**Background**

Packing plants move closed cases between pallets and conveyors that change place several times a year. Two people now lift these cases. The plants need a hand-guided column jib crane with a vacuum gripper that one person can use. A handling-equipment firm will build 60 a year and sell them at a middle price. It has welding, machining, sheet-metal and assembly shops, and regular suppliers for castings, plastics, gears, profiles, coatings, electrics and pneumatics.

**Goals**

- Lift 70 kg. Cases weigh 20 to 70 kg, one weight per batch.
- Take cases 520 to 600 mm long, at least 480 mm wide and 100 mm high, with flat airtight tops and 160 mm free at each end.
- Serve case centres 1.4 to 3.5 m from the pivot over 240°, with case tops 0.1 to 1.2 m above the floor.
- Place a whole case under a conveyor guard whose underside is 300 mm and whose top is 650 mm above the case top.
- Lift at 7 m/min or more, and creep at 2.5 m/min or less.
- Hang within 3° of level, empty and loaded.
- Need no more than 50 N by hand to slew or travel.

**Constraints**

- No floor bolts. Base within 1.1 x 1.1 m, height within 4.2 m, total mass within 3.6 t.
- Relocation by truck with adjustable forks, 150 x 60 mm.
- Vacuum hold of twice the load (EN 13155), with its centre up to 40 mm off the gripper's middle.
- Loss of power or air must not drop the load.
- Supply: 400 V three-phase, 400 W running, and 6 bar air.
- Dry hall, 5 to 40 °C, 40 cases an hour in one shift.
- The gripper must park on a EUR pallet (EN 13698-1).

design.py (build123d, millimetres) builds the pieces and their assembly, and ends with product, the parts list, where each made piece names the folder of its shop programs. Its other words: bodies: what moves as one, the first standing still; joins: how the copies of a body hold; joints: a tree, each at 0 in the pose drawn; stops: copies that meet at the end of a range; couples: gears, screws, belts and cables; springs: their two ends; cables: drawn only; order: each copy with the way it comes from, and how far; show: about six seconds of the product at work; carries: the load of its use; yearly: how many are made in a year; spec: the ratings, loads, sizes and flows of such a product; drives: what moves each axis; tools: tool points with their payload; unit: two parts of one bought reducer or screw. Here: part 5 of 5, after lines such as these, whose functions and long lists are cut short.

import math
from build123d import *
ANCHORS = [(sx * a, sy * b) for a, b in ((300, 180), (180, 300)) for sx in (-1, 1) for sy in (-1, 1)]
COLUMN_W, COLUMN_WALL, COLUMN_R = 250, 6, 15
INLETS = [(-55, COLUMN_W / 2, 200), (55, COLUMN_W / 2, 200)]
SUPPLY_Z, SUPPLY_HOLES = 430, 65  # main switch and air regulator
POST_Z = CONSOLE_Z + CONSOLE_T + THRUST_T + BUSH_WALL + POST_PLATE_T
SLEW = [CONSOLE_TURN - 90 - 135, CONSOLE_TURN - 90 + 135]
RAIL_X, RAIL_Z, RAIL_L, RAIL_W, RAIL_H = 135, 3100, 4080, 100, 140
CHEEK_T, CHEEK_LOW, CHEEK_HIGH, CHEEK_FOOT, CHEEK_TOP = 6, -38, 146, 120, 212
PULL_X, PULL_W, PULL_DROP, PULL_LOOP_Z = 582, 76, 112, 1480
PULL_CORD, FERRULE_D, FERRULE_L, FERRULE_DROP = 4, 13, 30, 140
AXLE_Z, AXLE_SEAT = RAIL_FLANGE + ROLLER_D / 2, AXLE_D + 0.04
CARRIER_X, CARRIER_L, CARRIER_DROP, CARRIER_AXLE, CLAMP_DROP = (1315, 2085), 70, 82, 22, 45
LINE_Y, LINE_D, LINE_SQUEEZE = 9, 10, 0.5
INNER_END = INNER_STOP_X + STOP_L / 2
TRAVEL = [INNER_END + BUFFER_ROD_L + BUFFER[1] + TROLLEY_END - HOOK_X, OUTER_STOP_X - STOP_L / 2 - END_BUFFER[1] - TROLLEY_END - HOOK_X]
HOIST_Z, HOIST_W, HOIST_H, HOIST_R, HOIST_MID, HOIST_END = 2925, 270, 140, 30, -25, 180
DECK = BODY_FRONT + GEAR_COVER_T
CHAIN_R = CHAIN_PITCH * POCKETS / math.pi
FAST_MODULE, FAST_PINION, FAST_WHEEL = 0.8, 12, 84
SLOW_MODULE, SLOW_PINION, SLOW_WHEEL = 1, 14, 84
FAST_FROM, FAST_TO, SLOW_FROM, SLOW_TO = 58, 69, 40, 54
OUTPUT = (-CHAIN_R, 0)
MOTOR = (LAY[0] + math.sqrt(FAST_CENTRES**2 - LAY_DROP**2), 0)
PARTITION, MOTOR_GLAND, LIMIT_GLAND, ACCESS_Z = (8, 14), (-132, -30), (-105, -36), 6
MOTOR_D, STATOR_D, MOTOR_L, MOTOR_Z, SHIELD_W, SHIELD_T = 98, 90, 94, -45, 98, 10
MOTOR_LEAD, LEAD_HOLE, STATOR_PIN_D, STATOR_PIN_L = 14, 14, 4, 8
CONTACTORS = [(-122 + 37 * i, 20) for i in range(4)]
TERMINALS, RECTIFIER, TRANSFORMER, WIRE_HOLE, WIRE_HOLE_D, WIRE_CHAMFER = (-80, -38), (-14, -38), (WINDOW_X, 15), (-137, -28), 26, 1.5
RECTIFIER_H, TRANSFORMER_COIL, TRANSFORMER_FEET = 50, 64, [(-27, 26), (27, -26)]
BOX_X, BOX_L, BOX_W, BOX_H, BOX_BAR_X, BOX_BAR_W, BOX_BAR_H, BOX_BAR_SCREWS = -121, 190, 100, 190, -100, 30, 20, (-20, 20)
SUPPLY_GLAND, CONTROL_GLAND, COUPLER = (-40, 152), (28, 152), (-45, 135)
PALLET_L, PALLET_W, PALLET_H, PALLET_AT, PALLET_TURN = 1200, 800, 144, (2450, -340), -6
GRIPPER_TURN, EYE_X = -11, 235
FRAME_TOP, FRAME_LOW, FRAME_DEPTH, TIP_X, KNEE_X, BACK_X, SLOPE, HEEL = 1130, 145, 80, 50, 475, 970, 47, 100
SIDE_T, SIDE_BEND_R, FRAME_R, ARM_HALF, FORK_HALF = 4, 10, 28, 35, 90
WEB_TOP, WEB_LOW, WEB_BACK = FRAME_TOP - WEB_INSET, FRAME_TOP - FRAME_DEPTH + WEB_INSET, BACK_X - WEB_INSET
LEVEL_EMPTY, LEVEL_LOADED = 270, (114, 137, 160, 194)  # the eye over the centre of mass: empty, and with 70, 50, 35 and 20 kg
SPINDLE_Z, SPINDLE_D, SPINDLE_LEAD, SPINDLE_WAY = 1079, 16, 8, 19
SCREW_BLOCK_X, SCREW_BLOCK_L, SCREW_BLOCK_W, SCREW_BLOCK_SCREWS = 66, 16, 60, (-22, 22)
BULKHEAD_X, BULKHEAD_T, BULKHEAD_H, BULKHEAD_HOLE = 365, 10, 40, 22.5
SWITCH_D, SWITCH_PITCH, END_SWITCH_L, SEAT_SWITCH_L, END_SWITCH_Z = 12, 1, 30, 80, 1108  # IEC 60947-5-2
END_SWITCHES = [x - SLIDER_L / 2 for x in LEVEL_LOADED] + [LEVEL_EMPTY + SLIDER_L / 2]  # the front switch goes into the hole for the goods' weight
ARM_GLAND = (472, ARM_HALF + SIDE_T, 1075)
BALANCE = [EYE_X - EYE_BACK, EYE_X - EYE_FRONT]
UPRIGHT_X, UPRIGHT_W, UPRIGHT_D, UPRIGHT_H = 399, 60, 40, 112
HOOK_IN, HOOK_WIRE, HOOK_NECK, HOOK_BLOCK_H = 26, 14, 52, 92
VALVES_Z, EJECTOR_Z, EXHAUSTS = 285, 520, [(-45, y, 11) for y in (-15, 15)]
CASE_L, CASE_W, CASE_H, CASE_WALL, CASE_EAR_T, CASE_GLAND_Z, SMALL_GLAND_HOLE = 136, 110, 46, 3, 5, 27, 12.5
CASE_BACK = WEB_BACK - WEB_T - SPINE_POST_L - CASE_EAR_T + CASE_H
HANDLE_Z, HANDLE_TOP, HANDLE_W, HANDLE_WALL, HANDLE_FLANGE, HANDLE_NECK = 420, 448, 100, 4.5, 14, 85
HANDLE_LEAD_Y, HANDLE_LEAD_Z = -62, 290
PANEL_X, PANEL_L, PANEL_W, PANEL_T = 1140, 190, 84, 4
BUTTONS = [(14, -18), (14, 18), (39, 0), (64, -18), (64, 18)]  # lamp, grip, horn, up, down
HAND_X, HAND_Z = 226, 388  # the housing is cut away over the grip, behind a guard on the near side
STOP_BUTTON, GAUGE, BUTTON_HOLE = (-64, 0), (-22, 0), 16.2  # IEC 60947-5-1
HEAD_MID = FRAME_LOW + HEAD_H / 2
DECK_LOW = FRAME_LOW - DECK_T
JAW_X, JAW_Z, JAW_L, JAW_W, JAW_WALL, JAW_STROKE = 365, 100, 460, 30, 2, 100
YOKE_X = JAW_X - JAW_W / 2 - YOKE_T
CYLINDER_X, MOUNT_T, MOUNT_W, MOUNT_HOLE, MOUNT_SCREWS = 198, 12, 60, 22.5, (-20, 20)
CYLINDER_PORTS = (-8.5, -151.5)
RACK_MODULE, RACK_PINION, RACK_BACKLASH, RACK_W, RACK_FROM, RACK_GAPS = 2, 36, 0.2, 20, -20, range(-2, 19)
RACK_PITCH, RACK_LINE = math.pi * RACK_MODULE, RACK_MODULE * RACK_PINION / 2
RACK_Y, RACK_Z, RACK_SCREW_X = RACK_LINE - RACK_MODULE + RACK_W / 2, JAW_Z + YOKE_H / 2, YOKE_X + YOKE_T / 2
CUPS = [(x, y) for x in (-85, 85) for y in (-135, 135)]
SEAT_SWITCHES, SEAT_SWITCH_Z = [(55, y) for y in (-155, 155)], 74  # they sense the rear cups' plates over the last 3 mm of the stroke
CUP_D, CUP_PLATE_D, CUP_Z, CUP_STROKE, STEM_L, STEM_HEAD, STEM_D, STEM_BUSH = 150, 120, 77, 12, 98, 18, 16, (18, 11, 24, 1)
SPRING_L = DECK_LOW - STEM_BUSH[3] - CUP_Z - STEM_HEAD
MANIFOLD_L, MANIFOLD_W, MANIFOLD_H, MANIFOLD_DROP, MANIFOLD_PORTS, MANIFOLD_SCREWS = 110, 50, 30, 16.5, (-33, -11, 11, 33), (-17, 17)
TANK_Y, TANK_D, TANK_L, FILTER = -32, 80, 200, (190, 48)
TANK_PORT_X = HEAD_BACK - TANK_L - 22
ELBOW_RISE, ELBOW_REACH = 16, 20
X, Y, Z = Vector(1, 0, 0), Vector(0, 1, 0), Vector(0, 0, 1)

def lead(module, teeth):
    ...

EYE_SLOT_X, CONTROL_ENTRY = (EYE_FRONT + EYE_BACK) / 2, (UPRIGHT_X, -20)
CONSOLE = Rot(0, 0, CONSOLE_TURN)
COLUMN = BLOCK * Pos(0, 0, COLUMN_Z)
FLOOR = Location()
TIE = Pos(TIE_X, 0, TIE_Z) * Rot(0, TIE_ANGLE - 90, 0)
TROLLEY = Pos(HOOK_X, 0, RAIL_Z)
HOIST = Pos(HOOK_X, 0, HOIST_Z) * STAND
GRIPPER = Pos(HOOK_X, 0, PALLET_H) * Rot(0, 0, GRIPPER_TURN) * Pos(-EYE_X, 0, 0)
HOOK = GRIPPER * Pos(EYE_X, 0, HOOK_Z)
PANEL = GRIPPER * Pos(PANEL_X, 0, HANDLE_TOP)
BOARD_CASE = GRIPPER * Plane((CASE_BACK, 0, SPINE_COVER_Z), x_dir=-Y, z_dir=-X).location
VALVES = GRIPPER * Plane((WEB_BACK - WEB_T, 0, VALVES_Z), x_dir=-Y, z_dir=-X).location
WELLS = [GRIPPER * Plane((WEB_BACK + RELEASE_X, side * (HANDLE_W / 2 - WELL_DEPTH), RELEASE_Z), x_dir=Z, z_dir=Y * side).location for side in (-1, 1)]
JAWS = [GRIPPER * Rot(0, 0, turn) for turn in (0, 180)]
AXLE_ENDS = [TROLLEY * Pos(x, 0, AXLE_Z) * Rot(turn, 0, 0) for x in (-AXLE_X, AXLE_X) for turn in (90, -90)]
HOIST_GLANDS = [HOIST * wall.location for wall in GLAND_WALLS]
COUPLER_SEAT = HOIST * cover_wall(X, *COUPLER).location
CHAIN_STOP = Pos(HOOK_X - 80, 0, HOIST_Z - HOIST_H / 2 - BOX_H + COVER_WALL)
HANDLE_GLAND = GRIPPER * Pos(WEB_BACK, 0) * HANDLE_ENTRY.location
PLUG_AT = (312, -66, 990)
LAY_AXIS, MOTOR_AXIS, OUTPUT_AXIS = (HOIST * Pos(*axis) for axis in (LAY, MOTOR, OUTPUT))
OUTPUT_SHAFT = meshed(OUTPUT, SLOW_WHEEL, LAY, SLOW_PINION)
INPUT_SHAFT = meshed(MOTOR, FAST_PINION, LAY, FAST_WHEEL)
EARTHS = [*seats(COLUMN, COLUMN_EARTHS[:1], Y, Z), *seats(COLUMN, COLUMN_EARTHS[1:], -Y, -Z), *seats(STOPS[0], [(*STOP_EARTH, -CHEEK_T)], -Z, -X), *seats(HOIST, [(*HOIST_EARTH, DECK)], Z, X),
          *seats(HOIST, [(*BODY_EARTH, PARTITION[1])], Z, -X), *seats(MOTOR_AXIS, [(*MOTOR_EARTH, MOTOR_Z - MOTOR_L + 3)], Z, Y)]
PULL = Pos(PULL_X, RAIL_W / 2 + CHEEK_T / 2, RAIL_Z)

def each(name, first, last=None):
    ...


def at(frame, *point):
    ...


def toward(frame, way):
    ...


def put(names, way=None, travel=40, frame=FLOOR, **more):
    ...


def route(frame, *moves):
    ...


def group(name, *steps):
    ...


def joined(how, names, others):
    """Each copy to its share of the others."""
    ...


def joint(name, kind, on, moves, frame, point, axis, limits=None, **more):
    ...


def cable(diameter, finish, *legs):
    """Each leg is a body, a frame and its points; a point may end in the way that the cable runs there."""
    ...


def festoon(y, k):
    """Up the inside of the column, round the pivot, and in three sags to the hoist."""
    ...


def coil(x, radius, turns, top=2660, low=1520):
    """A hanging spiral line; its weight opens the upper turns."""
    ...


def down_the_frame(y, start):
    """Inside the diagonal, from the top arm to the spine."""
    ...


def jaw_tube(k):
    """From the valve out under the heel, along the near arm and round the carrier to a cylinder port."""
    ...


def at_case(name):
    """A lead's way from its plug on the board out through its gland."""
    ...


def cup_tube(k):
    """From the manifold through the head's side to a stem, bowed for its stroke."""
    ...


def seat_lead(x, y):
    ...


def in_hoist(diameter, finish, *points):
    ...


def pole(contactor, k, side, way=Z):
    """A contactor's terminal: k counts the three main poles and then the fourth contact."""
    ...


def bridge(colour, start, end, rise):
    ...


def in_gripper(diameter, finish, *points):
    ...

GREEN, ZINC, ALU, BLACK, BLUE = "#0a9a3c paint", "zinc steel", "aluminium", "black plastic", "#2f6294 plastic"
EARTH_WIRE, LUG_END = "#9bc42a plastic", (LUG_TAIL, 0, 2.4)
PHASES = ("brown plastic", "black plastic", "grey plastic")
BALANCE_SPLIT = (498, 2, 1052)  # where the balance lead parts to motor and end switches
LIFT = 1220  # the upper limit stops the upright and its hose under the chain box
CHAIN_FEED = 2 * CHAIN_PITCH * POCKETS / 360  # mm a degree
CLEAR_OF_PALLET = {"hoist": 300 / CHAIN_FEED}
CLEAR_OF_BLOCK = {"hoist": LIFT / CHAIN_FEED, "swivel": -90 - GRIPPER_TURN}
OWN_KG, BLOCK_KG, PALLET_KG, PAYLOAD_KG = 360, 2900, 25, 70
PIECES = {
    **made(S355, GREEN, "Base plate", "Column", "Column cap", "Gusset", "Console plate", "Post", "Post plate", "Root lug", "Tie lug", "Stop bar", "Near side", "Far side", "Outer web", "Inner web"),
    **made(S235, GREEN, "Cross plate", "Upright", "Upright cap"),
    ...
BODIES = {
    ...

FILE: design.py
    "trolley": ["Trolley plate-1", *each("Axle", 2), *each("Roller bearing inner", 4), *each("Axle circlip", 4), *each("Guide roller", 2), "Hanger plate-1", *each("Ear", 3, 4), "Load bolt-1", "Fork nut-3", *each("Fork shim", 5, 6), *each("Hanger screw", 4),
                *each("Earth lug", 4, 6), *each("Earth screw", 4, 6), "Chain stripper-1", *each("Stripper pin", 2), "Chain stop-1", "Chain entry-1", *each("Entry screw", 2), *each("Striker plate", 2), "Fork washer-3",
                "Stator pin-1", "Lead sleeve-1", "Access plug-1", "Anvil plug-1", "Speed contactor-1", "Cover gasket-1", "Lead gland-1", "Line saddle-2", "Saddle screw-2",
                "Line clamp-2", *each("Tow screw", 2), "Hoist body-1", "Gear cover-1", *each("Cover dowel", 2), *each("Gear cover screw", 5), *each("Small bearing outer", 3), *each("Middle bearing outer", 3),
                *each("Big bearing outer", 2), "Bearing circlip-1", "Output seal-1", *each("Input seal", 2), "Stator-1", "Front shield-1", "Motor tube-1", "Rear shield-1", *each("Motor screw", 4), "Chain guide-1", "Guide pin-1", "Bearing cap-1",
                *each("Cap screw", 3), "Limit switch-1", "Brake-1", *each("Brake screw", 3), *each("Contactor", 3), "Terminal strip-1", "Rectifier-1", "Transformer-1", *each("Unit screw", 16), "Control cover-1", "Motor cover-1",
                *each("Control cover screw", 4), *each("Motor cover screw", 4), *each("Hoist gland", 3), *each("Gland nut", 2), *each("Coupler nut", 2), "Air coupler-1", *each("Coupler screw", 2), "Box bar-1", *each("Box bar screw", 2), "Chain box-1", *each("Box washer", 2), *each("Box screw", 2)],
    **{f"roller {k}": [f"Roller-{k}", f"Roller bearing outer-{k}", f"Roller circlip-{k}"] for k in range(1, 5)},
    "chain wheel": ["Chain wheel-1", "Slow gear-1", "Output key-1", "Output circlip-1", *each("Big bearing inner", 2), "Limit spindle-1"],
    "layshaft": ["Layshaft-1", "Fast gear-1", "Layshaft key-1", "Small bearing inner-1", "Middle bearing inner-1"],
    "rotor": ["Pinion shaft-1", "Pinion circlip-1", *each("Input key", 3), "Slip clutch-1", "Coupling star-1", "Coupling hub-1", "Motor shaft-1", "Rotor-1", "Fan-1", "Brake disc-1", *each("Small bearing inner", 2, 3), *each("Middle bearing inner", 2, 3)],
    "hook block": ["Hook block-1", "Hook buffer-1", "Hook bearing-1"],
    "hook": ["Hook-1", "Hook latch-1", "Lifting eye-1", "Slider-1", *each("Glide button", 6), "Lead nut-1"],
    "balance screw": ["Balance screw-1", "Balance nut-1", "Balance coupling-1", *each("Coupling screw", 2), "Balance shaft-1"],
    "centring pinion": ["Centring pinion-1"],
    "plug": ["Control plug-1"],
    "pallet": ["Pallet-1", "Parking block-1"],
    "frame": ["Near side-1", "Far side-1", "Outer web-1", "Inner web-1", "Bulkhead-1", "Cross plate-1", "Upright-1", "Upright cap-1", "Screw block-1", *each("Block screw", 4), "Valve terminal-1",
              *each("Balance bush", 2), "Balance motor-1", *each("Drive screw", 4), *each("End switch", 2), *each("Seat switch", 2), *each("Switch nut", 4), *each("Throttle", 2), "Board case-1", "Case gland-1", "Gland nut-3",
              *each("Lead gland", 2, 6), *each("Lead gland nut", 4), "Vacuum horn-1", *each("Front screw", 4), *each("Backing roller", 2), "Pinion washer-1", "Pinion screw-1",
              "Ejector-1", *each("Valve screw", 4), *each("Spine post", 4), "Spine cover-1", *each("Spine screw", 8), *each("Board post", 4), "Interlock board-1", *each("Board screw", 8), "Handle-1", *each("Handle screw", 4),
              *each("Frame gland", 3), "Grommet-1", *each("Head grommet", 2), "Handle gland-1", "Handle gland nut-1", *each("Handle washer", 4), *each("Hoist button", 2), *each("Button nut", 8), *each("Cylinder nut", 2),
              *each("Handle nut", 4), "Button panel-1", *each("Panel insert", 4), *each("Panel screw", 4), "Vacuum lamp-1", *each("Push button", 3), "Emergency stop-1", "Vacuum gauge-1", *each("Tube clip", 3), *each("Clip screw", 3), *each("Head side", 2),
              *each("Fork screw", 8), "Head front-1", "Head lid-1", "Head cap-1", *each("Lid screw", 11), "Carrier plate-1", *each("Carrier screw", 6), *each("Guide block", 4), *each("Guide bush", 8), *each("Cylinder mount", 2),
              *each("Guide screw", 12), *each("Cylinder", 2), *each("Twin fitting", 2), *each("Straight fitting", 3), *each("Stem bush", 4), *each("Cup spring", 4), *each("Elbow fitting", 5, 8), "Manifold-1",
              *each("Manifold screw", 2), "Vacuum switch-1", "Vacuum filter-1", *each("Filter screw", 2), "Vacuum tank-1", "Tank screw-1"],
    **{f"jaw {k}": [f"Jaw bar-{k}", f"Jaw yoke-{k}", f"Piston rod-{k}", f"Piston nut-{k}", f"Jaw rack-{k}", f"Rack screw-{k}",
                    *[name for piece, count in (("Guide rod", 2), ("Rod screw", 2), ("Tube plug", 2), ("Finger", 2), ("Finger pad", 4), ("Pad screw", 8)) for name in each(piece, count * (k - 1) + 1, count * k)]] for k in (1, 2)},
    **{f"cup {k}": [f"Cup stem-{k}", f"Stem nut-{k}", f"Stem nut-{k + 4}", f"Cup fitting-{k}", f"Cup plate-{k}", f"Suction cup-{k}", f"Elbow fitting-{k}"] for k in range(1, 5)},
}

# Screws in tapped metal are set with threadlocker, and pipe threads with sealant. The gear room is packed with grease, and its cover is bedded in flange sealant.
# Bought bushes, seals, pins and plugs are drawn at their fitted size, without the oversize that they are sold with
JOINS = [
    *joined("weld", ["Base plate-1", "Column cap-1", *each("Gusset", 4), *each("Console plate", 2)], "Column-1"), *joined("weld", each("Gusset", 4), "Base plate-1"),  # all MAG fillets
    *joined("weld", [*each("Post plate", 2), "Root lug-1", "Tie lug-1"], "Post-1"), *joined("weld", "Stop bar-1", "Tie lug-1"),
    *joined("weld", each("Shoe ear", 2) + each("Cheek", 2), "Shoe plate-1"), *joined("weld", ["Bracket shelf-1", "Bracket rib-1"], "Bracket foot-1"), *joined("weld", "Bracket rib-1", "Bracket shelf-1"),  # the cheeks from outside only
    *joined("weld", each("Ear", 4), ["Tie foot-1", "Hanger plate-1"]), *joined("weld", each("Striker plate", 2), "Trolley plate-1"),
    *[j for side in ("Near side-1", "Far side-1") for j in joined("weld", ["Outer web-1", "Inner web-1", "Cross plate-1"], side)],
    *joined("weld", ["Outer web-1", "Upright cap-1"], "Upright-1"),
    *joined("weld", each("Finger", 4), each("Jaw bar", 2)), *joined("weld", each("Jaw yoke", 2), each("Jaw bar", 2)),  # TIG
    *joined("press", each("Pivot bush", 2), each("Post plate", 2)), *joined("press", each("Shear pin", 3), "Tie foot-1"), *joined("press", "Eye bush-1", "Eye bolt-1"),
    *joined("press", each("Panel insert", 4), "Handle-1"),  # the knurled inserts are melted in
    *joined("press", each("Axle", 2), "Trolley plate-1"), *joined("press", each("Roller bearing inner", 4), each("Axle", 2)), *joined("press", each("Roller bearing outer", 4), each("Roller", 4)),
    *joined("snap", each("Axle circlip", 4), each("Axle", 2)), *joined("snap", ["Output circlip-1", "Pinion circlip-1"], ["Chain wheel-1", "Pinion shaft-1"]),
    *joined("snap", each("Roller circlip", 4), each("Roller", 4)), *joined("snap", "Bearing circlip-1", "Hoist body-1"),
    *joined("press", [*each("Cover dowel", 2), *each("Small bearing outer", 2), "Big bearing outer-1", "Output seal-1", "Input seal-1"], "Hoist body-1"),
    *joined("press", ["Small bearing outer-3", "Middle bearing outer-1", "Input seal-2"], "Gear cover-1"),
    *joined("press", [*each("Middle bearing outer", 2, 3), "Big bearing outer-2", "Guide pin-1", "Stator-1"], ["Front shield-1", "Rear shield-1", "Bearing cap-1", "Bearing cap-1", "Motor tube-1"]),
    *joined("press", [*each("Big bearing inner", 2), "Output key-1", "Slow gear-1"], "Chain wheel-1"),
    *joined("press", ["Small bearing inner-1", "Middle bearing inner-1", "Layshaft key-1", "Fast gear-1"], "Layshaft-1"),
    *joined("press", [*each("Small bearing inner", 2, 3), *each("Input key", 2, 3), "Slip clutch-1"], "Pinion shaft-1"),  # the brake disc floats on its key; the clutch is a keyed push fit with its own set screw
    *joined("press", [*each("Middle bearing inner", 2, 3), "Input key-1", "Coupling hub-1", "Rotor-1", "Fan-1"], "Motor shaft-1"),  # the coupling hub likewise
    *joined("press", ["Stator pin-1", "Lead sleeve-1"], "Motor tube-1"),
    *joined("press", each("Stripper pin", 2), "Chain stripper-1"), *joined("press", each("Stripper pin", 2), "Chain guide-1"),
    *joined("rests", "Parking block-1", "Pallet-1"),
    *joined("rests", "Chain stop-1", "Chain box-1"),  # it is bolted to the chain's last link, and lies here with the spare chain
    *joined("linked", "Hook-1", "Lifting eye-1"),  # the eye can also rock in the hook
    *joined("crimp", "Hook latch-1", "Hook-1"),  # the latch comes on the hook, hinged on a rivet and sprung shut
    *joined("snap", [*each("Frame gland", 3), "Grommet-1"], ["Upright cap-1", "Inner web-1", "Outer web-1", "Outer web-1"]), *joined("snap", each("Head grommet", 2), "Cross plate-1"),
    *joined("press", each("Guide bush", 8), each("Guide block", 4)), *joined("press", each("Stem bush", 4), "Carrier plate-1"), *joined("press", each("Tube plug", 4), each("Jaw bar", 2)),
    *joined("press", each("Glide button", 6), "Slider-1"), *joined("press", each("Balance bush", 2), "Screw block-1"),
]

ORDER = [
    put("Ballast block-1"), put("Pallet-1", Z), put("Parking block-1", Z),
    group("column", put("Base plate-1"), put("Column-1", Z), *[put(f"Gusset-{k + 1}", X + Z, 100, COLUMN * Rot(0, 0, 45 + 90 * k)) for k in range(4)], put(each("Console plate", 2), -Y, 200, CONSOLE), put("Column cap-1", Z)),
    put("@column", Z, 100), put(each("Anchor washer", 8), Z),
    *[put(f"Anchor bolt-{k}", path=route(COLUMN, Z * 80, Vector(*spot) * 2)) for k, spot in enumerate(ANCHORS, 1)],
    put(["Main switch-1", "Air regulator-1", *each("Column gland", 2)], Y, 40, COLUMN), put(each("Supply screw", 4), Y, 120, COLUMN), put(each("Column gland", 3, 4), -Y, 40, COLUMN),
    group("post", put("Post-1"), put("Post plate-1", -Z), put("Post plate-2", Z), put(["Root lug-1", "Tie lug-1"], X), put("Stop bar-1", Y, 80),
          put("Pivot bush-1", -Z), put("Pivot bush-2", Z), put("Slew buffer-1", -Y), put("Slew buffer-2", Y)),
    put("Thrust washer-1", Z), put("@post", -Y, 250, CONSOLE), put("Pivot pin-1", -Z, 60), put("Pivot pin-2", Z, 60), put(each("Pivot screw", 2), -Z), put(each("Pivot screw", 3, 4), Z),
    group("shoe", put("Shoe plate-1"), put(each("Shoe ear", 2), -X), put(each("Cheek", 2), X)),
    group("side bracket", put("Bracket foot-1"), put("Bracket shelf-1", Z), put("Bracket rib-1", -Y - Z)),
    group("tie foot", put("Tie foot-1"), put(each("Ear", 2), Z)),
    group("rail", put("Rail-1"), put(each("Slot nut", 13, 18), -X, 520), put(each("Slot nut", 12), -X, 220), put(each("Slot nut", 19, 22), X, 950),
          put("@shoe", -X, 230), put(each("Shoe shim", 2), Z, 150), put("Shoe spacer-1", -Z, 50), put("@side bracket", -Y), put("Pull plate-1", Y), put("@tie foot", Z), put(each("Tie screw", 4), Z), put(each("Shear pin", 3), Z),
          put(each("Rail screw", 6) + each("Rail screw", 13, 16) + each("Rail screw", 19, 20), -Y), put(each("Rail screw", 7, 12) + each("Rail screw", 17, 18) + each("Rail screw", 21, 22), Y)),
    put("@rail", X, 80), put(each("Fork shim", 2), Z, 100), put("Fork bolt-1", -Y, 90), put("Fork washer-1", Y, 42), put("Fork nut-1", Y, 38),
    group("tie", put("Tie rod-1"), put("Tie nut-1", -Z, 70, TIE), put("Tie nut-2", Z, 70, TIE), put("Turnbuckle-1", -Z, 50, TIE), put("Clevis-1", Z, 50, TIE), put("Eye bolt-1", -Z, 50, TIE), put("Eye bush-1", Y)),
    put("@tie", X + Z, 100), put(each("Fork shim", 3, 4), Z), put(["Fork bolt-2", "Clevis bolt-1"], -Y, 90), put("Fork washer-2", Y, 45), put(["Fork nut-2", "Clevis nut-1"], Y, 41),
    group("stop 1", put("Stop block-1"), put("Buffer stud-1", X), put("Buffer rod-1", X), put("Buffer-1", X)), group("stop 2", put("Stop block-2"), put("End buffer-1", -X)),
    put("@stop 1", X, RAIL_L), put("Stop plate-1", -Z), put(each("Stop screw", 2), -Z), put("Line clamp-1", -Z), put(each("Clamp screw", 2), -Z, 60),
    *[step for k in (1, 2) for step in (group(f"carrier {k}", put(f"Cable carrier-{k}"), put(each("Carrier wheel", 4 * k - 3, 4 * k)[::2], -Y), put(each("Carrier wheel", 4 * k - 3, 4 * k)[1::2], Y),
                                              put(each("Wheel screw", 2 * k - 1, 2 * k), -Y, 60), put(each("Wheel nut", 2 * k - 1, 2 * k), Y)),
                                        put(f"@carrier {k}", X, RAIL_L))],
    *[group(f"roller {k}", put(f"Roller-{k}"), put([f"Roller bearing inner-{k}", f"Roller bearing outer-{k}"], -Z, 20, AXLE_ENDS[k - 1]), put(f"Roller circlip-{k}", -Z, 20, AXLE_ENDS[k - 1])) for k in range(1, 5)],
    group("trolley", put("Trolley plate-1"), put("Striker plate-1", -X), put("Striker plate-2", X), put(each("Axle", 2), -Y), put(each("Guide roller", 2), -Z),
          *[put(name, Z, 25, AXLE_ENDS[k - 1]) for k in range(1, 5) for name in (f"@roller {k}", f"Axle circlip-{k}")]),
    put("@trolley", X, 1200), put("@stop 2", X, 130), put("Cross washer-1", -Y), put("Cross bolt-1", -Y, 130), put("Cross washer-2", Y), put("Cross nut-1", Y),
    put("Stop plate-2", -Z), put(each("Stop screw", 3, 4), -Z), put("End cap-1", X), put("End screw-1", Y), put("Cord ferrule-1", -Z),
    *[put(f"{name}-{k}", Z, 20, EARTHS[k - 1]) for k in (1, 2, 3) for name in ("Earth lug", "Earth screw")],

    group("layshaft", put("Layshaft-1"), put("Layshaft key-1", X, 10, LAY_AXIS), put("Fast gear-1", Z, 30, HOIST), put(["Middle bearing inner-1", "Middle bearing outer-1"], Z, 20, HOIST)),
    group("pinion", put("Pinion shaft-1"), put(["Small bearing inner-3", "Small bearing outer-3"], Z, 45, HOIST), put("Pinion circlip-1", Z, 35, HOIST)),
    group("gear cover", put("Gear cover-1"), put("Input seal-2", Z, 20, HOIST), put("Transformer-1", -Z, 20, HOIST), put(each("Unit screw", 13, 14), -Z, 70, HOIST)),
    group("stator", put("Motor tube-1"), put("Stator-1", -Z, 100, HOIST), put(["Stator pin-1", "Lead sleeve-1"], -X)),
    group("rear shield", put("Rear shield-1"), put("Earth lug-6", Z, 20, HOIST), put("Earth screw-6", Z, 20, HOIST)),
    group("motor", put("Motor shaft-1"), put("Rotor-1", -Z, 120, HOIST), put(["Middle bearing inner-2", "Middle bearing outer-2"], Z, 30, HOIST), put(["Middle bearing inner-3", "Middle bearing outer-3"], -Z, 40, HOIST),
          put("Input key-1", X, 10, INPUT_SHAFT), put("Front shield-1", Z, 30, HOIST), put("@stator", -Z, 130, HOIST), put("@rear shield", -Z, 40, HOIST), put("Fan-1", -Z, 20, HOIST), put("Coupling hub-1", Z, 20, HOIST)),
    group("chain wheel", put("Chain wheel-1"), put("Chain guide-1", -Z, 50, HOIST), put("Chain stripper-1", -Y, 30, HOIST), put(each("Stripper pin", 2), -Z, 30, HOIST)),
    group("chain box", put("Chain box-1"), put("Chain stop-1", Z, BOX_H)),
    group("bearing cap", put("Bearing cap-1"), put("Guide pin-1", Z, 15, HOIST)),
    group("control cover", put("Control cover-1"), *[step for k, gland in enumerate(HOIST_GLANDS, 1) for step in (put(f"Hoist gland-{k}", Z, 40, gland), put(f"Gland nut-{k}", path=route(gland, Z * -12, X * 90)))],
          put("Air coupler-1", X), put(each("Coupler screw", 2), Z, 40, COUPLER_SEAT), put(each("Coupler nut", 2), path=route(COUPLER_SEAT, Z * -12, X * 70))),
    group("hanger", put("Hanger plate-1"), put(each("Ear", 3, 4), Z)),
    group("hoist", put("Hoist body-1"), put(["Output seal-1", *each("Cover dowel", 2), "Earth lug-5"], Z, 70, HOIST), put("Earth screw-5", Z, 70, HOIST), put(["Hoist gland-3", "Lead gland-1"], -Z, 70, HOIST),
          *[put([f"{size} bearing inner-{k}", f"{size} bearing outer-{k}"], Z, 60, HOIST) for size, k in (("Big", 1), ("Small", 1), ("Small", 2))], put("Bearing circlip-1", Z, 60, HOIST),
          put("@chain wheel", -Z, 110, HOIST), put(["Big bearing inner-2", "Big bearing outer-2"], -Z, 40, HOIST), put("@bearing cap", -Z, 40, HOIST), put(each("Cap screw", 3), -Z, 30, HOIST),
          put("Output key-1", path=route(OUTPUT_SHAFT, X * 6, Z * 40)), put("Slow gear-1", Z, 45, HOIST), put("Output circlip-1", Z, 25, HOIST),
          # until the gear cover is on, anvils back the inner rings of both 608 bearings, through the anvil way and the empty seal bore
          put("@layshaft", Z, 45, HOIST, lead=lead(SLOW_MODULE, SLOW_PINION), at=at(LAY_AXIS, 0, 0, 0)), put("@pinion", Z, 85, HOIST, lead=lead(FAST_MODULE, FAST_PINION), at=at(MOTOR_AXIS, 0, 0, 0)),
          put("@gear cover", Z, 70, HOIST), put(each("Gear cover screw", 5), Z, 40, HOIST),
          put("Input key-3", X, 10, INPUT_SHAFT), put(["Brake-1", "Brake disc-1"], Z, 40, HOIST), put(each("Brake screw", 3), Z, 55, HOIST),
          put("Anvil plug-1", -Z, 20, HOIST), put("Input seal-1", -Z, 70, HOIST), put("Input key-2", path=route(INPUT_SHAFT, X * 6, Z * -60)),
          put(["Slip clutch-1", "Coupling star-1"], -Z, 70, HOIST), put("@motor", -Z, 40, HOIST), put(each("Motor screw", 4), -Z, 130, HOIST), put("Access plug-1", X), put("Chain entry-1", -Z), put(each("Entry screw", 2), -Z, 50),
          put(["Limit switch-1", "Limit spindle-1"], -Z, 140, HOIST), put(each("Unit screw", 15, 16), -Z, 80, HOIST),
          put("Earth lug-4", Z, 20, HOIST), put("Earth screw-4", Z, 20, HOIST), put([*each("Contactor", 3), "Speed contactor-1", "Terminal strip-1", "Rectifier-1"], Z, 60, HOIST), put(each("Unit screw", 12), Z, 70, HOIST),
          put("Cover gasket-1", Z, 70, HOIST), put("@control cover", Z, 70, HOIST), put(each("Control cover screw", 4), Z, 130, HOIST), put("Motor cover-1", -Z, 140, HOIST), put(each("Motor cover screw", 4), -Z, 160, HOIST),
          put("Line clamp-2", Z), put(each("Tow screw", 2), Z, 70), put("Line saddle-2", Z), put("Saddle screw-2", Z), put("@hanger", Z), put(each("Hanger screw", 4), Z, 70),
          put("Box bar-1", -Z), put(each("Box bar screw", 2), -Z), put("@chain box", -Z), put("Box washer-1", -Y), put("Box screw-1", -Y), put("Box washer-2", Y), put("Box screw-2", Y)),
    put("@hoist", -Z, 80), put(each("Fork shim", 5, 6), X, 100), put("Load bolt-1", -Y, 80), put("Fork washer-3", Y, 50), put("Fork nut-3", Y, 50),
    *[put([f"{name}-{k}" for k in (1, 3, 4)], -Z) for name in ("Line saddle", "Saddle screw")],

    group("C-frame", put("Far side-1"), put(["Outer web-1", "Inner web-1", "Cross plate-1"], -Y, 100, GRIPPER), put("Near side-1", -Y, 100, GRIPPER), put("Upright-1", Z), put("Upright cap-1", Z)),
    *[group(f"jaw {k}", put(f"Jaw bar-{k}"), put(f"Jaw yoke-{k}", -X, 40, jaw), put(each("Finger", 2 * k - 1, 2 * k), -Z), put(f"Tube plug-{2 * k - 1}", -Y, 30, jaw), put(f"Tube plug-{2 * k}", Y, 30, jaw),
            *[put(names, way, 40, jaw) for first, way in ((0, X), (1, -X)) for pads_ in [range(4 * k - 3 + first, 4 * k + 1, 2)] for names in ([f"Finger pad-{n}" for n in pads_], [s for n in pads_ for s in each("Pad screw", 2 * n - 1, 2 * n)])],
            put(each("Guide rod", 2 * k - 1, 2 * k), -X, 30, jaw), put(each("Rod screw", 2 * k - 1, 2 * k), X, 60, jaw)) for k, jaw in enumerate(JAWS, 1)],
    *[group(f"cup {k}", put(f"Cup stem-{k}"), put([f"Cup fitting-{k}", f"Cup plate-{k}", f"Suction cup-{k}"], -Z), put(f"Cup spring-{k}", Z, 100)) for k in range(1, 5)],
    *[group(f"cylinder {k}", put(f"Cylinder mount-{k}"), put([f"Cylinder-{k}", f"Piston rod-{k}"], -X, 160, jaw), put(f"Cylinder nut-{k}", X, 150, jaw), put(f"Piston nut-{k}", X, 30, jaw), put(each(fitting, 2), -Y, 20, GRIPPER))
      for k, jaw, fitting in zip((1, 2), JAWS, ("Twin fitting", "Straight fitting"))],
    *[group(f"guide {k}", put(f"Guide block-{k}"), put(f"Guide bush-{2 * k - 1}", X, 30, JAWS[k > 2]), put(f"Guide bush-{2 * k}", -X, 30, JAWS[k > 2])) for k in range(1, 5)],
    group("manifold", put("Manifold-1"), put(each("Elbow fitting", 5, 8), Z), put("Straight fitting-3", X, 20, GRIPPER), put("Vacuum switch-1", -X, 20, GRIPPER)),
    group("head", put("Carrier plate-1"), put([*each("Stem bush", 4), "Pinion washer-1"], -Z), put("Centring pinion-1", -Z), put("Pinion screw-1", -Z),
          *[put(f"@guide {k}", -Z) for k in range(1, 5)], put("@cylinder 1", -Z, 70), put("@cylinder 2", -Z, 70), put(each("Guide screw", 12), Z),
          put("@manifold", Z, 70), put(each("Manifold screw", 2), Z, 70), put("Vacuum filter-1", Z), put(each("Filter screw", 2), Z, 70),
          put(each("Head side", 2), Z, 70), put(each("Carrier screw", 6), -Z, 80), put("Head front-1", -X, 30, GRIPPER), put(each("Front screw", 4), -X, 40, GRIPPER),
          *[put(f"@cup {k}", -Z, 110) for k in range(1, 5)], put(each("Stem nut", 4), Z), put(each("Stem nut", 5, 8), Z), put(each("Elbow fitting", 4), Z), put(each("Seat switch", 2), Z, 90), put(each("Switch nut", 3, 4), Z),
          *[step for k, jaw in enumerate(JAWS, 1) for step in (put(f"@jaw {k}", X, 130, jaw), put(f"Jaw rack-{k}", path=route(jaw, Y * 4.5, X * -14, Z * -140)), put([f"Rack screw-{k}", f"Backing roller-{k}"], -Z, 45))]),
    group("lid", put("Head lid-1"), put("Head cap-1", Z), put(each("Lid screw", 9, 11), -Z)),
    group("board", put("Board case-1"), put(["Case gland-1", "Lead gland-2"], Z), put(each("Lead gland", 3, 5), -Z),
          put(["Gland nut-3", "Lead gland nut-1"], path=route(BOARD_CASE, Y * -12, Z * 50)), put(each("Lead gland nut", 2, 4), path=route(BOARD_CASE, Y * 12, Z * 50)),
          put(each("Board post", 4), Z, 50, BOARD_CASE), put(each("Board screw", 4), -Z, 20, BOARD_CASE), put("Interlock board-1", Z, 50, BOARD_CASE), put(each("Board screw", 5, 8), Z, 50, BOARD_CASE)),
    group("valves", put("Valve terminal-1"), put(each("Throttle", 2), -X, 20, VALVES)),
    group("slider", put("Slider-1"), put(each("Glide button", 6), Z)),
    group("screw block", put("Screw block-1"), put("Balance bush-1", -X, 20, GRIPPER), put("Balance bush-2", X, 20, GRIPPER)),
    group("balance motor", put("Bulkhead-1"), put(["Balance motor-1", "Balance shaft-1"], X, 30, GRIPPER), put(each("Drive screw", 4), -X, 30, GRIPPER), put("Balance coupling-1", -X, 30, GRIPPER), put("Coupling screw-2", Z)),
    group("balance drive", put(["Balance screw-1", "Lead nut-1"]), put("@screw block", -X, 50, GRIPPER), put("Balance nut-1", -X, 30, GRIPPER), put("@balance motor", X, 30, GRIPPER), put("Coupling screw-1", Z), put("@slider", Z, 60)),
    group("panel", put("Button panel-1"), put(["Vacuum lamp-1", "Push button-1", "Vacuum horn-1", *each("Hoist button", 2), "Emergency stop-1", "Vacuum gauge-1"], Z), put(each("Button nut", 6), -Z)),
    group("handle", put("Handle-1"), *[step for k, way in ((2, -Y), (3, Y)) for step in (put(f"Push button-{k}", way, 40, GRIPPER), put(f"Button nut-{k + 5}", path=route(GRIPPER, way * -30, X * -60, Z * 70)))]),
    group("gripper", put("@C-frame"), put("@balance drive", -X, 440, GRIPPER), put(each("Block screw", 4), -Z), put("Lifting eye-1", Z), put([*each("End switch", 2), "Lead gland-6"], Y, 30, GRIPPER), put(each("Switch nut", 2), Y, 40, GRIPPER),
          put("Frame gland-1", Z), put("Frame gland-2", -Z), put(["Frame gland-3", "Grommet-1", *each("Head grommet", 2)], X, 20, GRIPPER),
          put("@handle", X, 40, GRIPPER), put(each("Handle screw", 4), -X, 100, GRIPPER), put(each("Handle washer", 4), X, 15, GRIPPER), put(each("Handle nut", 4), X, 15, GRIPPER),
          put("Handle gland-1", Z, 20, HANDLE_GLAND), put("Handle gland nut-1", path=route(HANDLE_GLAND, Z * -15, X * 28, Z * -70)), put(each("Panel insert", 4), Z), put("@panel", Z), put(each("Panel screw", 4), Z),
          put("@valves", -X, 100, GRIPPER), put(["Ejector-1", *each("Spine post", 4)], -X, 100, GRIPPER), put(each("Valve screw", 4) + each("Spine screw", 4), X, 20, GRIPPER),
          put("@board", -X, 60, GRIPPER), put("Spine cover-1", -X, 20, GRIPPER), put(each("Spine screw", 5, 8), -X, 20, GRIPPER),
          put("@head", -Z, 120), put(each("Fork screw", 4), -Y, 30, GRIPPER), put(each("Fork screw", 5, 8), Y, 30, GRIPPER), put("Vacuum tank-1", Z, 100), put("Tank screw-1", X, 40, GRIPPER),
          put("@lid", Z), put(each("Lid screw", 8), Z), put(each("Tube clip", 3), -Y, 20, GRIPPER), put(each("Clip screw", 3), -Y, 20, GRIPPER)),
    put("@gripper", Z, 100),
    put(["Hook block-1", "Hook buffer-1", "Hook bearing-1", "Hook-1", "Hook latch-1"], Z * 3 - Y, 80, HOOK, turn={"at": at(HOOK, 0, 0, 0), "axis": toward(HOOK, X), "angle": -102}),
    put("Control plug-1", -Y, 60, GRIPPER),
]

# Supply rails:
#   400 V three-phase, 4 A, from the site through the fused main switch and the festoon cable (4 x 1.5 mm2) to the terminals; column, rail, gear cover, hoist body and motor each have an earth screw.
#     The main contactor feeds up and down, which swap two phases and lock each other out by their NC contacts. Behind them the speed contactor takes two phases off the slow winding
#     and puts them on the fast one (0.9 A, 3.5 A at start). The motor lead (9 x 0.75 mm2) also carries earth and the thermal cut-out, which lies in the main contactor's coil circuit.
#   24 V DC, smoothed and regulated, from transformer and rectifier: 1.7 A, and up to 2.6 A for the seconds that the balance motor runs.
#     The NO contacts of up and down, behind that of main, switch the brake (0.6 A) by the brake lead; the limit switch opens their coils by its lead.
#     The spiral cable (7 x 0.75 mm2) carries it through the plug to the interlock board. From there the handle lead reaches buttons, lamp, horn and emergency stop; the valve lead
#     three coils (0.1 A each) and the vacuum valve's contact; the sensor lead the vacuum switch and the two seat switches, in series; the balance lead the motor (1 A) and its end switches.
#     "Grip", held, with the cups pushed in on a load: the jaws centre it, the sequence valve then opens the vacuum valve, and at -60 kPa the eye runs forward to the front switch.
#     Both "release" buttons, held, with the load set down and the cups pushed in: the eye runs back to the rear switch, which then vents the cups and opens the jaws.
#     A hanging load or a parked gripper leaves the cups out, so neither valve can move. "Up" is fed only with the cups vented or at -60 kPa; the second step of "up" or "down" is fast.
#     While gripping, the horn sounds and flashes whenever the vacuum is short of -60 kPa.
#     One contact of the emergency stop drops the main contactor and the brake; the other stops balance motor and jaws. The vacuum valve latches, so the cups keep their hold.
#   Air, 6 bar: regulator, blue hose, coupler, spiral hose, valve terminal; from there to both jaw cylinders, whose exhausts are throttled to 100 mm/s, and to the ejector.
#   Vacuum: the ejector keeps the tank between -75 and -85 kPa by itself; then vacuum valve, filter, manifold, four stems and cups; switch and gauge are on the cups' side.
CABLES = [
    cable(8, "blackened steel", ("trolley", CHAIN_STOP, (0, 0, 20, Z), (0, 0, 45, Z)), ("trolley", HOIST, (-2 * CHAIN_R, -90, 0, Y), (-2 * CHAIN_R, 0, 0, Y), (-CHAIN_R, CHAIN_R, 0, X), (0, 0, 0, -Y), (0, -HOIST_H / 2, 0, -Y)),
          ("hook block", HOOK, (0, 0, 36 + HOOK_BLOCK_H, -Z), (0, 0, 84, -Z))),  # load chain 4 x 12 without its links
    cable(LINE_D, "black rubber", *festoon(-LINE_Y, 0), ("trolley", HOIST, (-35, 125, 45), (SUPPLY_GLAND[0], 145, 115, Z), (SUPPLY_GLAND[0], 102, SUPPLY_GLAND[1], -Y), (SUPPLY_GLAND[0], 50, SUPPLY_GLAND[1], -Y), (-60, -5, 156), (-70, -38, DECK + 20, -Z))),
    cable(LINE_D, BLUE, *festoon(LINE_Y, 1), ("trolley", HOIST, (-20, 135, -32), (75, 140, -32), (125, 142, 50), (165, 70, 125), (185, -60, 135, -Y), (154, -112, 135, -X), (123, -80, 135, Y))),
    cable(8, BLACK, ("trolley", HOIST, (123, -80, 122, -Y), (128, -170, 118)), *coil(3360, 70, 16),
          ("frame", GRIPPER, (UPRIGHT_X + 40, -20, 1350), (UPRIGHT_X - 10, 0, 1270, -Z), (UPRIGHT_X - 10, 0, 1220, -Z), (UPRIGHT_X - 14, 0, 1160, -Z), (UPRIGHT_X, 4, WEB_TOP), (435, 14, 1107), (475, 16, 1100),
           *down_the_frame(20, 110), (902, 52, 540, -Z), (951, 36, 460, -Z), (951, 32, VALVES_Z + 33, -Z))),
    cable(9, "black rubber", ("trolley", HOIST, (*RECTIFIER, DECK + RECTIFIER_H, Z), (4, -24, 160), (CONTROL_GLAND[0], -55, CONTROL_GLAND[1], -Y), (CONTROL_GLAND[0], -100, CONTROL_GLAND[1], -Y), (105, -150, 100), (110, -225, 85)), *coil(3335, 32, 18),
          ("frame", GRIPPER, (385, -35, 1345), (335, -55, 1300), (*PLUG_AT[:2], 1180, -Z)), ("plug", GRIPPER, (*PLUG_AT, -Z), (*PLUG_AT[:2], PLUG_AT[2] - 45, -Z))),
    cable(9, "black rubber", at_case("hoist"), ("frame", GRIPPER, (902, -22, 540, Z), *down_the_frame(-20, 110)[::-1], (450, -27, 1092), (412, -26, 1086), (*CONTROL_ENTRY, 1063, -Z), (*CONTROL_ENTRY, 1025, -Z), (UPRIGHT_X, -45, 965)),
          ("plug", GRIPPER, *[(PLUG_AT[0] + x, PLUG_AT[1], PLUG_AT[2] - 68, -X) for x in (50, 18)])),
    cable(7, "grey plastic", at_case("balance"), ("frame", GRIPPER, (902, 20, 540, Z), *down_the_frame(0, 130)[::-1], BALANCE_SPLIT)),  # balance lead
    *[in_gripper(1.5, colour, BALANCE_SPLIT, (BULKHEAD_X + BULKHEAD_T + 96, y, SPINDLE_Z, -X)) for y, colour in ((-12, "red plastic"), (12, "blue plastic"))],
    *[in_gripper(3, "black plastic", BALANCE_SPLIT, *[(ARM_GLAND[0], ARM_GLAND[1] + out, ARM_GLAND[2] + z, Y) for out in (-13, 20)], (445, 82, 1085 + 2 * z, -X), (x + 40, 86, END_SWITCH_Z + 4 * z, -X), (x, ARM_HALF + END_SWITCH_L + 4, END_SWITCH_Z, -Y))
      for x, z in ((END_SWITCHES[0], -1.6), (END_SWITCHES[-1], 1.6))],  # end switches
    *[in_hoist(3, colour, (-97.5 + 7 * k, -33, DECK + 20, Z), (-116 + 7 * k, -14, 146, Y - X), pole(0, k, -1, -Z)) for k, colour in enumerate(PHASES)],  # terminals to main contactor
    *[bridge(colour, (n, k, 1), (n + 1, k, 1), 16 + 3 * k) for n in (0, 1) for k, colour in enumerate((*PHASES, "red plastic"))],  # main feeds up and down side by side, with the brake's 24 V
    *[bridge(colour, (1, k, -1), (2, swapped, -1), 25 - 3 * k) for k, (swapped, colour) in enumerate(zip((2, 1, 0, 3), (*PHASES, "red plastic")))],  # their outputs meet, two phases swapped
    *[bridge(PHASES[k], (2, k, -1), (3, k + n, 1), 29 + 3 * n) for k in (0, 2) for n in (0, 1)],  # each of these to a make and a break pole of the speed contactor
    *[in_hoist(2.5, "black plastic", start, (start[0], -9, 142, -Y), (-48, -14, 122, -X)) for start in (pole(2, 1, -1), *[pole(3, k, -1) for k in range(4)])],  # the common phase, the fast and the slow winding
    in_hoist(10, "grey plastic", (-48, -14, 122, -X), (-105, -16, 122, -X), (-135, -23, 90, -Z), (*MOTOR_GLAND, 22, -Z), (*MOTOR_GLAND, -24, -Z), (-100, -20, -90), (-45, 0, MOTOR_Z - MOTOR_L + MOTOR_LEAD, X), (MOTOR[0] - 42, 0, MOTOR_Z - MOTOR_L + MOTOR_LEAD, X)),  # motor lead
    in_hoist(4, "grey plastic", (-103, -42, 102, -X), (-133, -35, 86, -Z), (-132, -36, 66, -Z), (*LIMIT_GLAND, 24, -Z), (*LIMIT_GLAND, -20, -Z), (-85, -22, -62), (OUTPUT[0] - 22, 0, -80, X)),  # limit switch lead
    in_hoist(5, "grey plastic", (-103, -34, 103, -X), (-130, -29, 104), (-143, -31, 88, -Z), (-143, -31, 66, -Z), (-122, TRANSFORMER[1] - TRANSFORMER_COIL / 2, 48, Y)),  # transformer, both windings
    *[in_hoist(2, colour, (-57, -38, z, X), (-36, -38, z, X)) for z, colour in ((97, "red plastic"), (102, "blue plastic"))],  # 24 V to the rectifier
    in_hoist(2.5, "red plastic", (-30, -32, DECK + RECTIFIER_H, Z), (-72, -16, 168, -X), pole(0, 3, -1, -Z)),  # 24 V for the brake, through the main contactor
    in_hoist(2.5, "red plastic", pole(2, 3, -1), (-5, -4, 152, X), (16, 10, 135, -Z), (MOTOR[0] - 32.3, 20, 115, X)),  # brake lead, from the make contacts of up and down
    in_hoist(2.5, "blue plastic", (8, -32, 106, X), (15, -22, 107, Y), (12, 5, 109, Y), (MOTOR[0] - 32.3, 20, 110, X)),  # its return
    *[in_hoist(1.5, colour, (8, -40 + side, z, X), (22 - side, -26, z, Y), (x + 22, -12 - side, z, -X), (x + 12 - 3 * side, y - 20, z, Y))
      for k, (x, y) in enumerate(CONTACTORS) for z in [DECK + 17 - 2 * k] for side, colour in ((-1, "red plastic"), (1, "blue plastic"))],  # the coils, without their way through buttons and lock-outs
    cable(7, "black rubber", at_case("handle"), ("frame", GRIPPER, (952, HANDLE_LEAD_Y, HANDLE_LEAD_Z, X), (1020, HANDLE_LEAD_Y, HANDLE_LEAD_Z, X)), ("frame", HANDLE_GLAND, (0, 0, 22, -Z), (0, 0, -22, -Z))),  # handle lead
    *[cable(1.5, colour, ("frame", HANDLE_GLAND, (1.5 * side, 0, -22, -Z)), ("frame", GRIPPER, (PANEL_X + x / 2 - 6, (y - 28) / 2 + 2 * side, 404), (PANEL_X + x, y + 3 * side, HANDLE_TOP + PANEL_T - tail, Z)))
      for (x, y), tail in [*((b, 28) for b in BUTTONS), (STOP_BUTTON, 32)] for side, colour in [(-1, "red plastic"), (1, "orange plastic")] + [(0, "white plastic")] * ((x, y) in BUTTONS[3:])],  # 24 V only
    *[cable(1.5, colour, ("frame", HANDLE_GLAND, (0, 1.5 * side, -22, -Z)), ("frame", GRIPPER, (WEB_BACK + HAND_X, -3 + 6 * k, 408 + 2 * side, X)), ("frame", well, (3 * side, 0, -28, Z)))
      for k, well in enumerate(WELLS) for side, colour in ((-1, "red plastic"), (1, "orange plastic"))],
    *[cable(1.5, "white plastic", ("frame", HANDLE_GLAND, (side, side, -22, -Z)), ("frame", PANEL, (STOP_BUTTON[0] + 3 * side, 0, PANEL_T - 32, Z))) for side in (-1, 1)],  # the stop's second contact
    cable(5, "grey plastic", at_case("valves"), ("frame", GRIPPER, (CASE_BACK - CASE_GLAND_Z, 0, VALVES_Z + 31, -Z))),  # valve lead
    cable(4, "grey plastic", at_case("sensor"), ("frame", GRIPPER, (880, 66, 240), (780, 61.5, HEAD_MID, -X), (370, 61.5, HEAD_MID, -X), (230, 68, 215, -X), (-60, 25, 215), (-118, 5, 185, -Z), (-MANIFOLD_L / 2 - 30, 0, FRAME_LOW + 12, X))),  # sensor lead
    *[seat_lead(*spot) for spot in SEAT_SWITCHES],
    in_gripper(6, BLUE, (951, 20, VALVES_Z + 33, Z), (951, 20, EJECTOR_Z - 25, Z)),  # air to the ejector
    in_gripper(6, "white plastic", (951, -25, EJECTOR_Z - 25, -Z), (951, -32, 385, -Z), (945, -68, 326), (912, -79, 272), (868, -55, 232), (780, 10, HEAD_MID + 4), (400, 28, HEAD_MID + 3.5, -X), (370, 28, HEAD_MID + 3.5, -X), (175, 18, HEAD_MID + 4, -X), (125, -2, HEAD_MID, -Y), (TANK_PORT_X, TANK_Y, HEAD_MID + 7, X)),  # ejector to tank
    in_gripper(6, "white plastic", (TANK_PORT_X, TANK_Y, HEAD_MID - 7, -X), (116, -3, HEAD_MID - 9, Y), (160, 26, HEAD_MID - 5, X), (370, 28, HEAD_MID - 3.5, X), (400, 28, HEAD_MID - 3.5, X), (790, 20, HEAD_MID - 5), (865, 4, 235), (905, 0, VALVES_Z - 20, X)),  # tank to grip valve
    in_gripper(6, "white plastic", (905, 0, VALVES_Z + 5, -X), (850, 25, 245), (770, 55, HEAD_MID, -X), (370, 55, HEAD_MID, -X), (FILTER[0] + 22, FILTER[1], 180, -X)),  # grip valve to filter
    in_gripper(6, "white plastic", (FILTER[0] - 22, FILTER[1], 165, -X), (MANIFOLD_L / 2 + ELBOW_REACH, 0, FRAME_LOW + 12, -X)),
    in_gripper(4, "white plastic", (951, 0, VALVES_Z + 33, Z), (946, 0, HANDLE_Z - 20, Z), (960, 0, HANDLE_Z, X), (1030, 0, HANDLE_Z - 4), (1100, 0, 408, X), (PANEL_X + GAUGE[0], 0, HANDLE_TOP + PANEL_T - 22, Z)),  # gauge
    *[cup_tube(k) for k in range(4)],
    *jaw_tube(0), *jaw_tube(1),
    *[in_gripper(6, "white plastic", (x, -35, JAW_Z + 6, -Y), (x - 40, -83, z, -X), (40 - x, -83, z, -X), (-x, -35, JAW_Z, Y)) for x, z in zip((CYLINDER_X + p for p in CYLINDER_PORTS), (108, 100))],
    cable(3, EARTH_WIRE, ("column", EARTHS[0], (*LUG_END, X)), ("column", COLUMN, (INLETS[0][0] - 30, COLUMN_W / 2 + 20, SUPPLY_Z - 55, Z))),  # earth, main switch to column
    cable(3, EARTH_WIRE, ("column", EARTHS[1], (*LUG_END, X), (70, 0, 45)), ("jib", FLOOR, (230, 22, 2790, X), (268, 23, 2930, Z), (262, 23, 3065, Z)), ("jib", EARTHS[2], (*LUG_END, -X))),  # earth, past the slew bushes to the rail
    cable(3, EARTH_WIRE, ("trolley", EARTHS[3], (*LUG_END, X), (26, -1, 18, Z), (10, -8, 30, -X)), ("trolley", HOIST, (TERMINALS[0] + 17.5, TERMINALS[1] + 5, DECK + 20, -Z))),  # earth, terminals to gear cover
    cable(3, EARTH_WIRE, ("trolley", EARTHS[4], (*LUG_END, X)), ("trolley", HOIST, (-120, -22, 36, Z), (-127, -29, 70, Z), (-127, -29, 98, Z), (-95, -44, 124, X), (TERMINALS[0] + 17.5, TERMINALS[1] - 5, DECK + 20, -Z))),  # to the body
    cable(2, EARTH_WIRE, ("trolley", EARTHS[5], (*LUG_END, X), (18, 10, 2.4, Y), (6, 22, 3, -X)), ("trolley", MOTOR_AXIS, (-41, 0, MOTOR_Z - MOTOR_L + MOTOR_LEAD, Z))),  # the motor lead's earth core
    cable(PULL_CORD, "light grey plastic", ("jib", PULL, (0, 0, -FERRULE_DROP, Z), (0, -10, -PULL_DROP - 10, Z), (0, 0, -PULL_DROP - 2, Y), (0, 10, -PULL_DROP - 10, -Z), (0, 0, -FERRULE_DROP, -Z), (0, 0, PULL_LOOP_Z - RAIL_Z, -Z))),  # pull cord
    cable(6, BLUE, ("jib", Pos(PULL_X, RAIL_W / 2 + CHEEK_T / 2, PULL_LOOP_Z), (0, 0, 0), (-45, 0, -120, -Z), (0, 0, -172, X), (45, 0, -120, Z), (0, 0, -1))),
]

product = {
    "name": "Column jib crane 70 kg with chain hoist and C-frame vacuum gripper",
    "yearly": 60,
    "pieces": PIECES,
    "bodies": BODIES,
    "joins": JOINS,
    "joints": [
        joint("slew", "hinge", "column", "jib", FLOOR, (0, 0, POST_Z), Z, SLEW),
        joint("travel", "slide", "jib", "trolley", TROLLEY, (0, 0, AXLE_Z), X, TRAVEL, after=CLEAR_OF_BLOCK),  # nothing locks it: near the column the gripper must be raised and turned to pass over the block
        *[joint(f"carrier {k}", "slide", "jib", f"carrier {k}", FLOOR, (x, 0, RAIL_Z), X, [INNER_END + (k - 0.5) * CARRIER_L - x, (INNER_END + (k - 0.5) * CARRIER_L - x) * TRAVEL[1] / TRAVEL[0]]) for k, x in enumerate(CARRIER_X, 1)],
        *[joint(f"roller {k}", "hinge", "trolley", f"roller {k}", FLOOR, at(end, 0, 0, 22), Y) for k, end in enumerate(AXLE_ENDS, 1)],
        joint("hoist", "hinge", "trolley", "chain wheel", OUTPUT_AXIS, (0, 0, 0), Z, [-PALLET_H / CHAIN_FEED, LIFT / CHAIN_FEED]),  # from the floor to the upper limit
        joint("layshaft", "hinge", "trolley", "layshaft", LAY_AXIS, (0, 0, SLOW_TO), Z),
        joint("rotor", "hinge", "trolley", "rotor", MOTOR_AXIS, (0, 0, 0), Z),
        joint("lift", "cord", "trolley", "hook block", HOIST, (0, -HOIST_H / 2, 0), -Y, [-LIFT, PALLET_H]),
        joint("swivel", "hinge", "hook block", "hook", HOOK, (0, 0, HOOK_NECK), Z, after=CLEAR_OF_PALLET),  # the bearing has no stop, but the spiral lines allow only half a turn each way
        joint("balance", "slide", "hook", "frame", GRIPPER, (EYE_X, 0, SPINDLE_Z), X, BALANCE),  # the motor keeps the eye over the centre of mass
        joint("balance screw", "hinge", "frame", "balance screw", GRIPPER, (SCREW_BLOCK_X, 0, SPINDLE_Z), X),
        joint("centring pinion", "hinge", "frame", "centring pinion", GRIPPER, (0, 0, RACK_Z + RACK_W / 2), Z),
        *[joint(f"jaw {k}", "slide", "frame", f"jaw {k}", jaw, (YOKE_X, 0, JAW_Z), -X, [0, JAW_STROKE]) for k, jaw in enumerate(JAWS, 1)],
        *[joint(f"cup {k}", "slide", "frame", f"cup {k}", GRIPPER, (*cup, DECK_LOW), Z, [0, CUP_STROKE]) for k, cup in enumerate(CUPS, 1)],
        joint("plug", "ball", "frame", "plug", GRIPPER, PLUG_AT, Z, [-5, 5], slack=True),  # it dangles between two cables
        joint("pallet", "slide", "column", "pallet", FLOOR, (*PALLET_AT, 0), -Y, [0, PALLET_W], loose=True, after=CLEAR_OF_PALLET),  # it lies on the floor and is no part of the crane
    ],
    "stops": [
        {"joint": "slew", "at": SLEW[0], "between": ["Slew buffer-1", "Column-1"]}, {"joint": "slew", "at": SLEW[1], "between": ["Slew buffer-2", "Column-1"]},
        {"joint": "travel", "at": TRAVEL[0], "between": ["Striker plate-1", "Buffer-1"]}, {"joint": "travel", "at": TRAVEL[1], "between": ["Striker plate-2", "End buffer-1"]},
        *[{"joint": f"cup {k}", "at": end, "between": pair} for k in range(1, 5) for end, pair in ((0, [f"Stem nut-{k}", "Carrier plate-1"]), (CUP_STROKE, [f"Cup stem-{k}", f"Stem bush-{k}"]))],
    ],
    "couples": [
        {"follows": "lift", "drive": "hoist", "ratio": -CHAIN_FEED, "drum": "Chain wheel-1"},
        {"follows": "layshaft", "drive": "hoist", "ratio": -SLOW_WHEEL / SLOW_PINION, "between": ["Layshaft-1", "Slow gear-1"]},
        {"follows": "rotor", "drive": "layshaft", "ratio": -FAST_WHEEL / FAST_PINION, "between": ["Pinion shaft-1", "Fast gear-1"]},
        {"follows": "balance screw", "drive": "balance", "ratio": 360 / SPINDLE_LEAD, "between": ["Balance screw-1", "Lead nut-1"], "unit": True},
        {"follows": "centring pinion", "drive": "jaw 1", "ratio": math.degrees(1 / RACK_LINE), "between": ["Centring pinion-1", "Jaw rack-1"]},
        {"follows": "jaw 2", "drive": "centring pinion", "ratio": math.radians(RACK_LINE), "between": ["Jaw rack-2", "Centring pinion-1"]},
        *[{"follows": f"carrier {k}", "drive": "travel", "ratio": (INNER_END + (k - 0.5) * CARRIER_L - x) / TRAVEL[0], "cable": True} for k, x in enumerate(CARRIER_X, 1)],  # the festoon tows them out and the trolley pushes them home, at no fixed ratio
    ],
    "springs": [{"copy": f"Cup spring-{k}", "from": ["frame", at(GRIPPER, *cup, CUP_Z + STEM_HEAD + SPRING_L)], "to": [f"cup {k}", at(GRIPPER, *cup, CUP_Z + STEM_HEAD)]} for k, cup in enumerate(CUPS, 1)],
    "drives": [
        {"joint": "hoist", "by": ["Stator-1", "Rotor-1"], "rated": 30, "peak": 31, "speed": 400, "brake": True},  # 42:1 at 92 %; the slip clutch sets the peak
        *[{"joint": f"jaw {k}", "by": [f"Cylinder-{k}", f"Piston rod-{k}"], "rated": 247, "peak": 295, "speed": 100} for k in (1, 2)],
        {"joint": "balance", "by": ["Balance motor-1", "Balance shaft-1"], "rated": 230, "peak": 340, "speed": 33},  # 0.6 N m on a lead of 8 at 50 %
    ],
    "tools": [{"on": "Carrier plate-1", "at": at(GRIPPER, 0, 0, CUP_Z - 32), "payload_kg": PAYLOAD_KG}],
    "carries": [{"on": each("Cup stem", 4), "newtons": 10 * PAYLOAD_KG}],
    "cables": CABLES,
    "order": ORDER,
    "show": [
        {"move": {"balance": EYE_X - LEVEL_EMPTY, "hoist": 100 / CHAIN_FEED}, "seconds": 0.7},
        {"move": {"jaw 1": 80}, "seconds": 0.8},
        {"move": {"balance": EYE_X - LEVEL_LOADED[0]}, "seconds": 1},
        {"move": {"hoist": 700 / CHAIN_FEED}, "seconds": 1.5},
        {"move": {"slew": -45, "travel": -1200, "swivel": -60}, "seconds": 2},
        {"move": {"hoist": 100 / CHAIN_FEED}, "seconds": 1.2},
        {"move": {"balance": EYE_X - LEVEL_EMPTY}, "seconds": 0.8},
        {"move": {"jaw 1": 0}, "seconds": 0.7},
    ],
    "spec": {"grams": 1000 * (OWN_KG + BLOCK_KG + PALLET_KG), "volts": 400, "watts": 400,
             "flows": [{"of": "air", "bar": -0.85, "in": at(GRIPPER, *CUPS[0], CUP_Z - 12), "out": at(GRIPPER, MANIFOLD_L / 2 + ELBOW_REACH - 4, 0, FRAME_LOW + 12), "bore": 3}]},
}
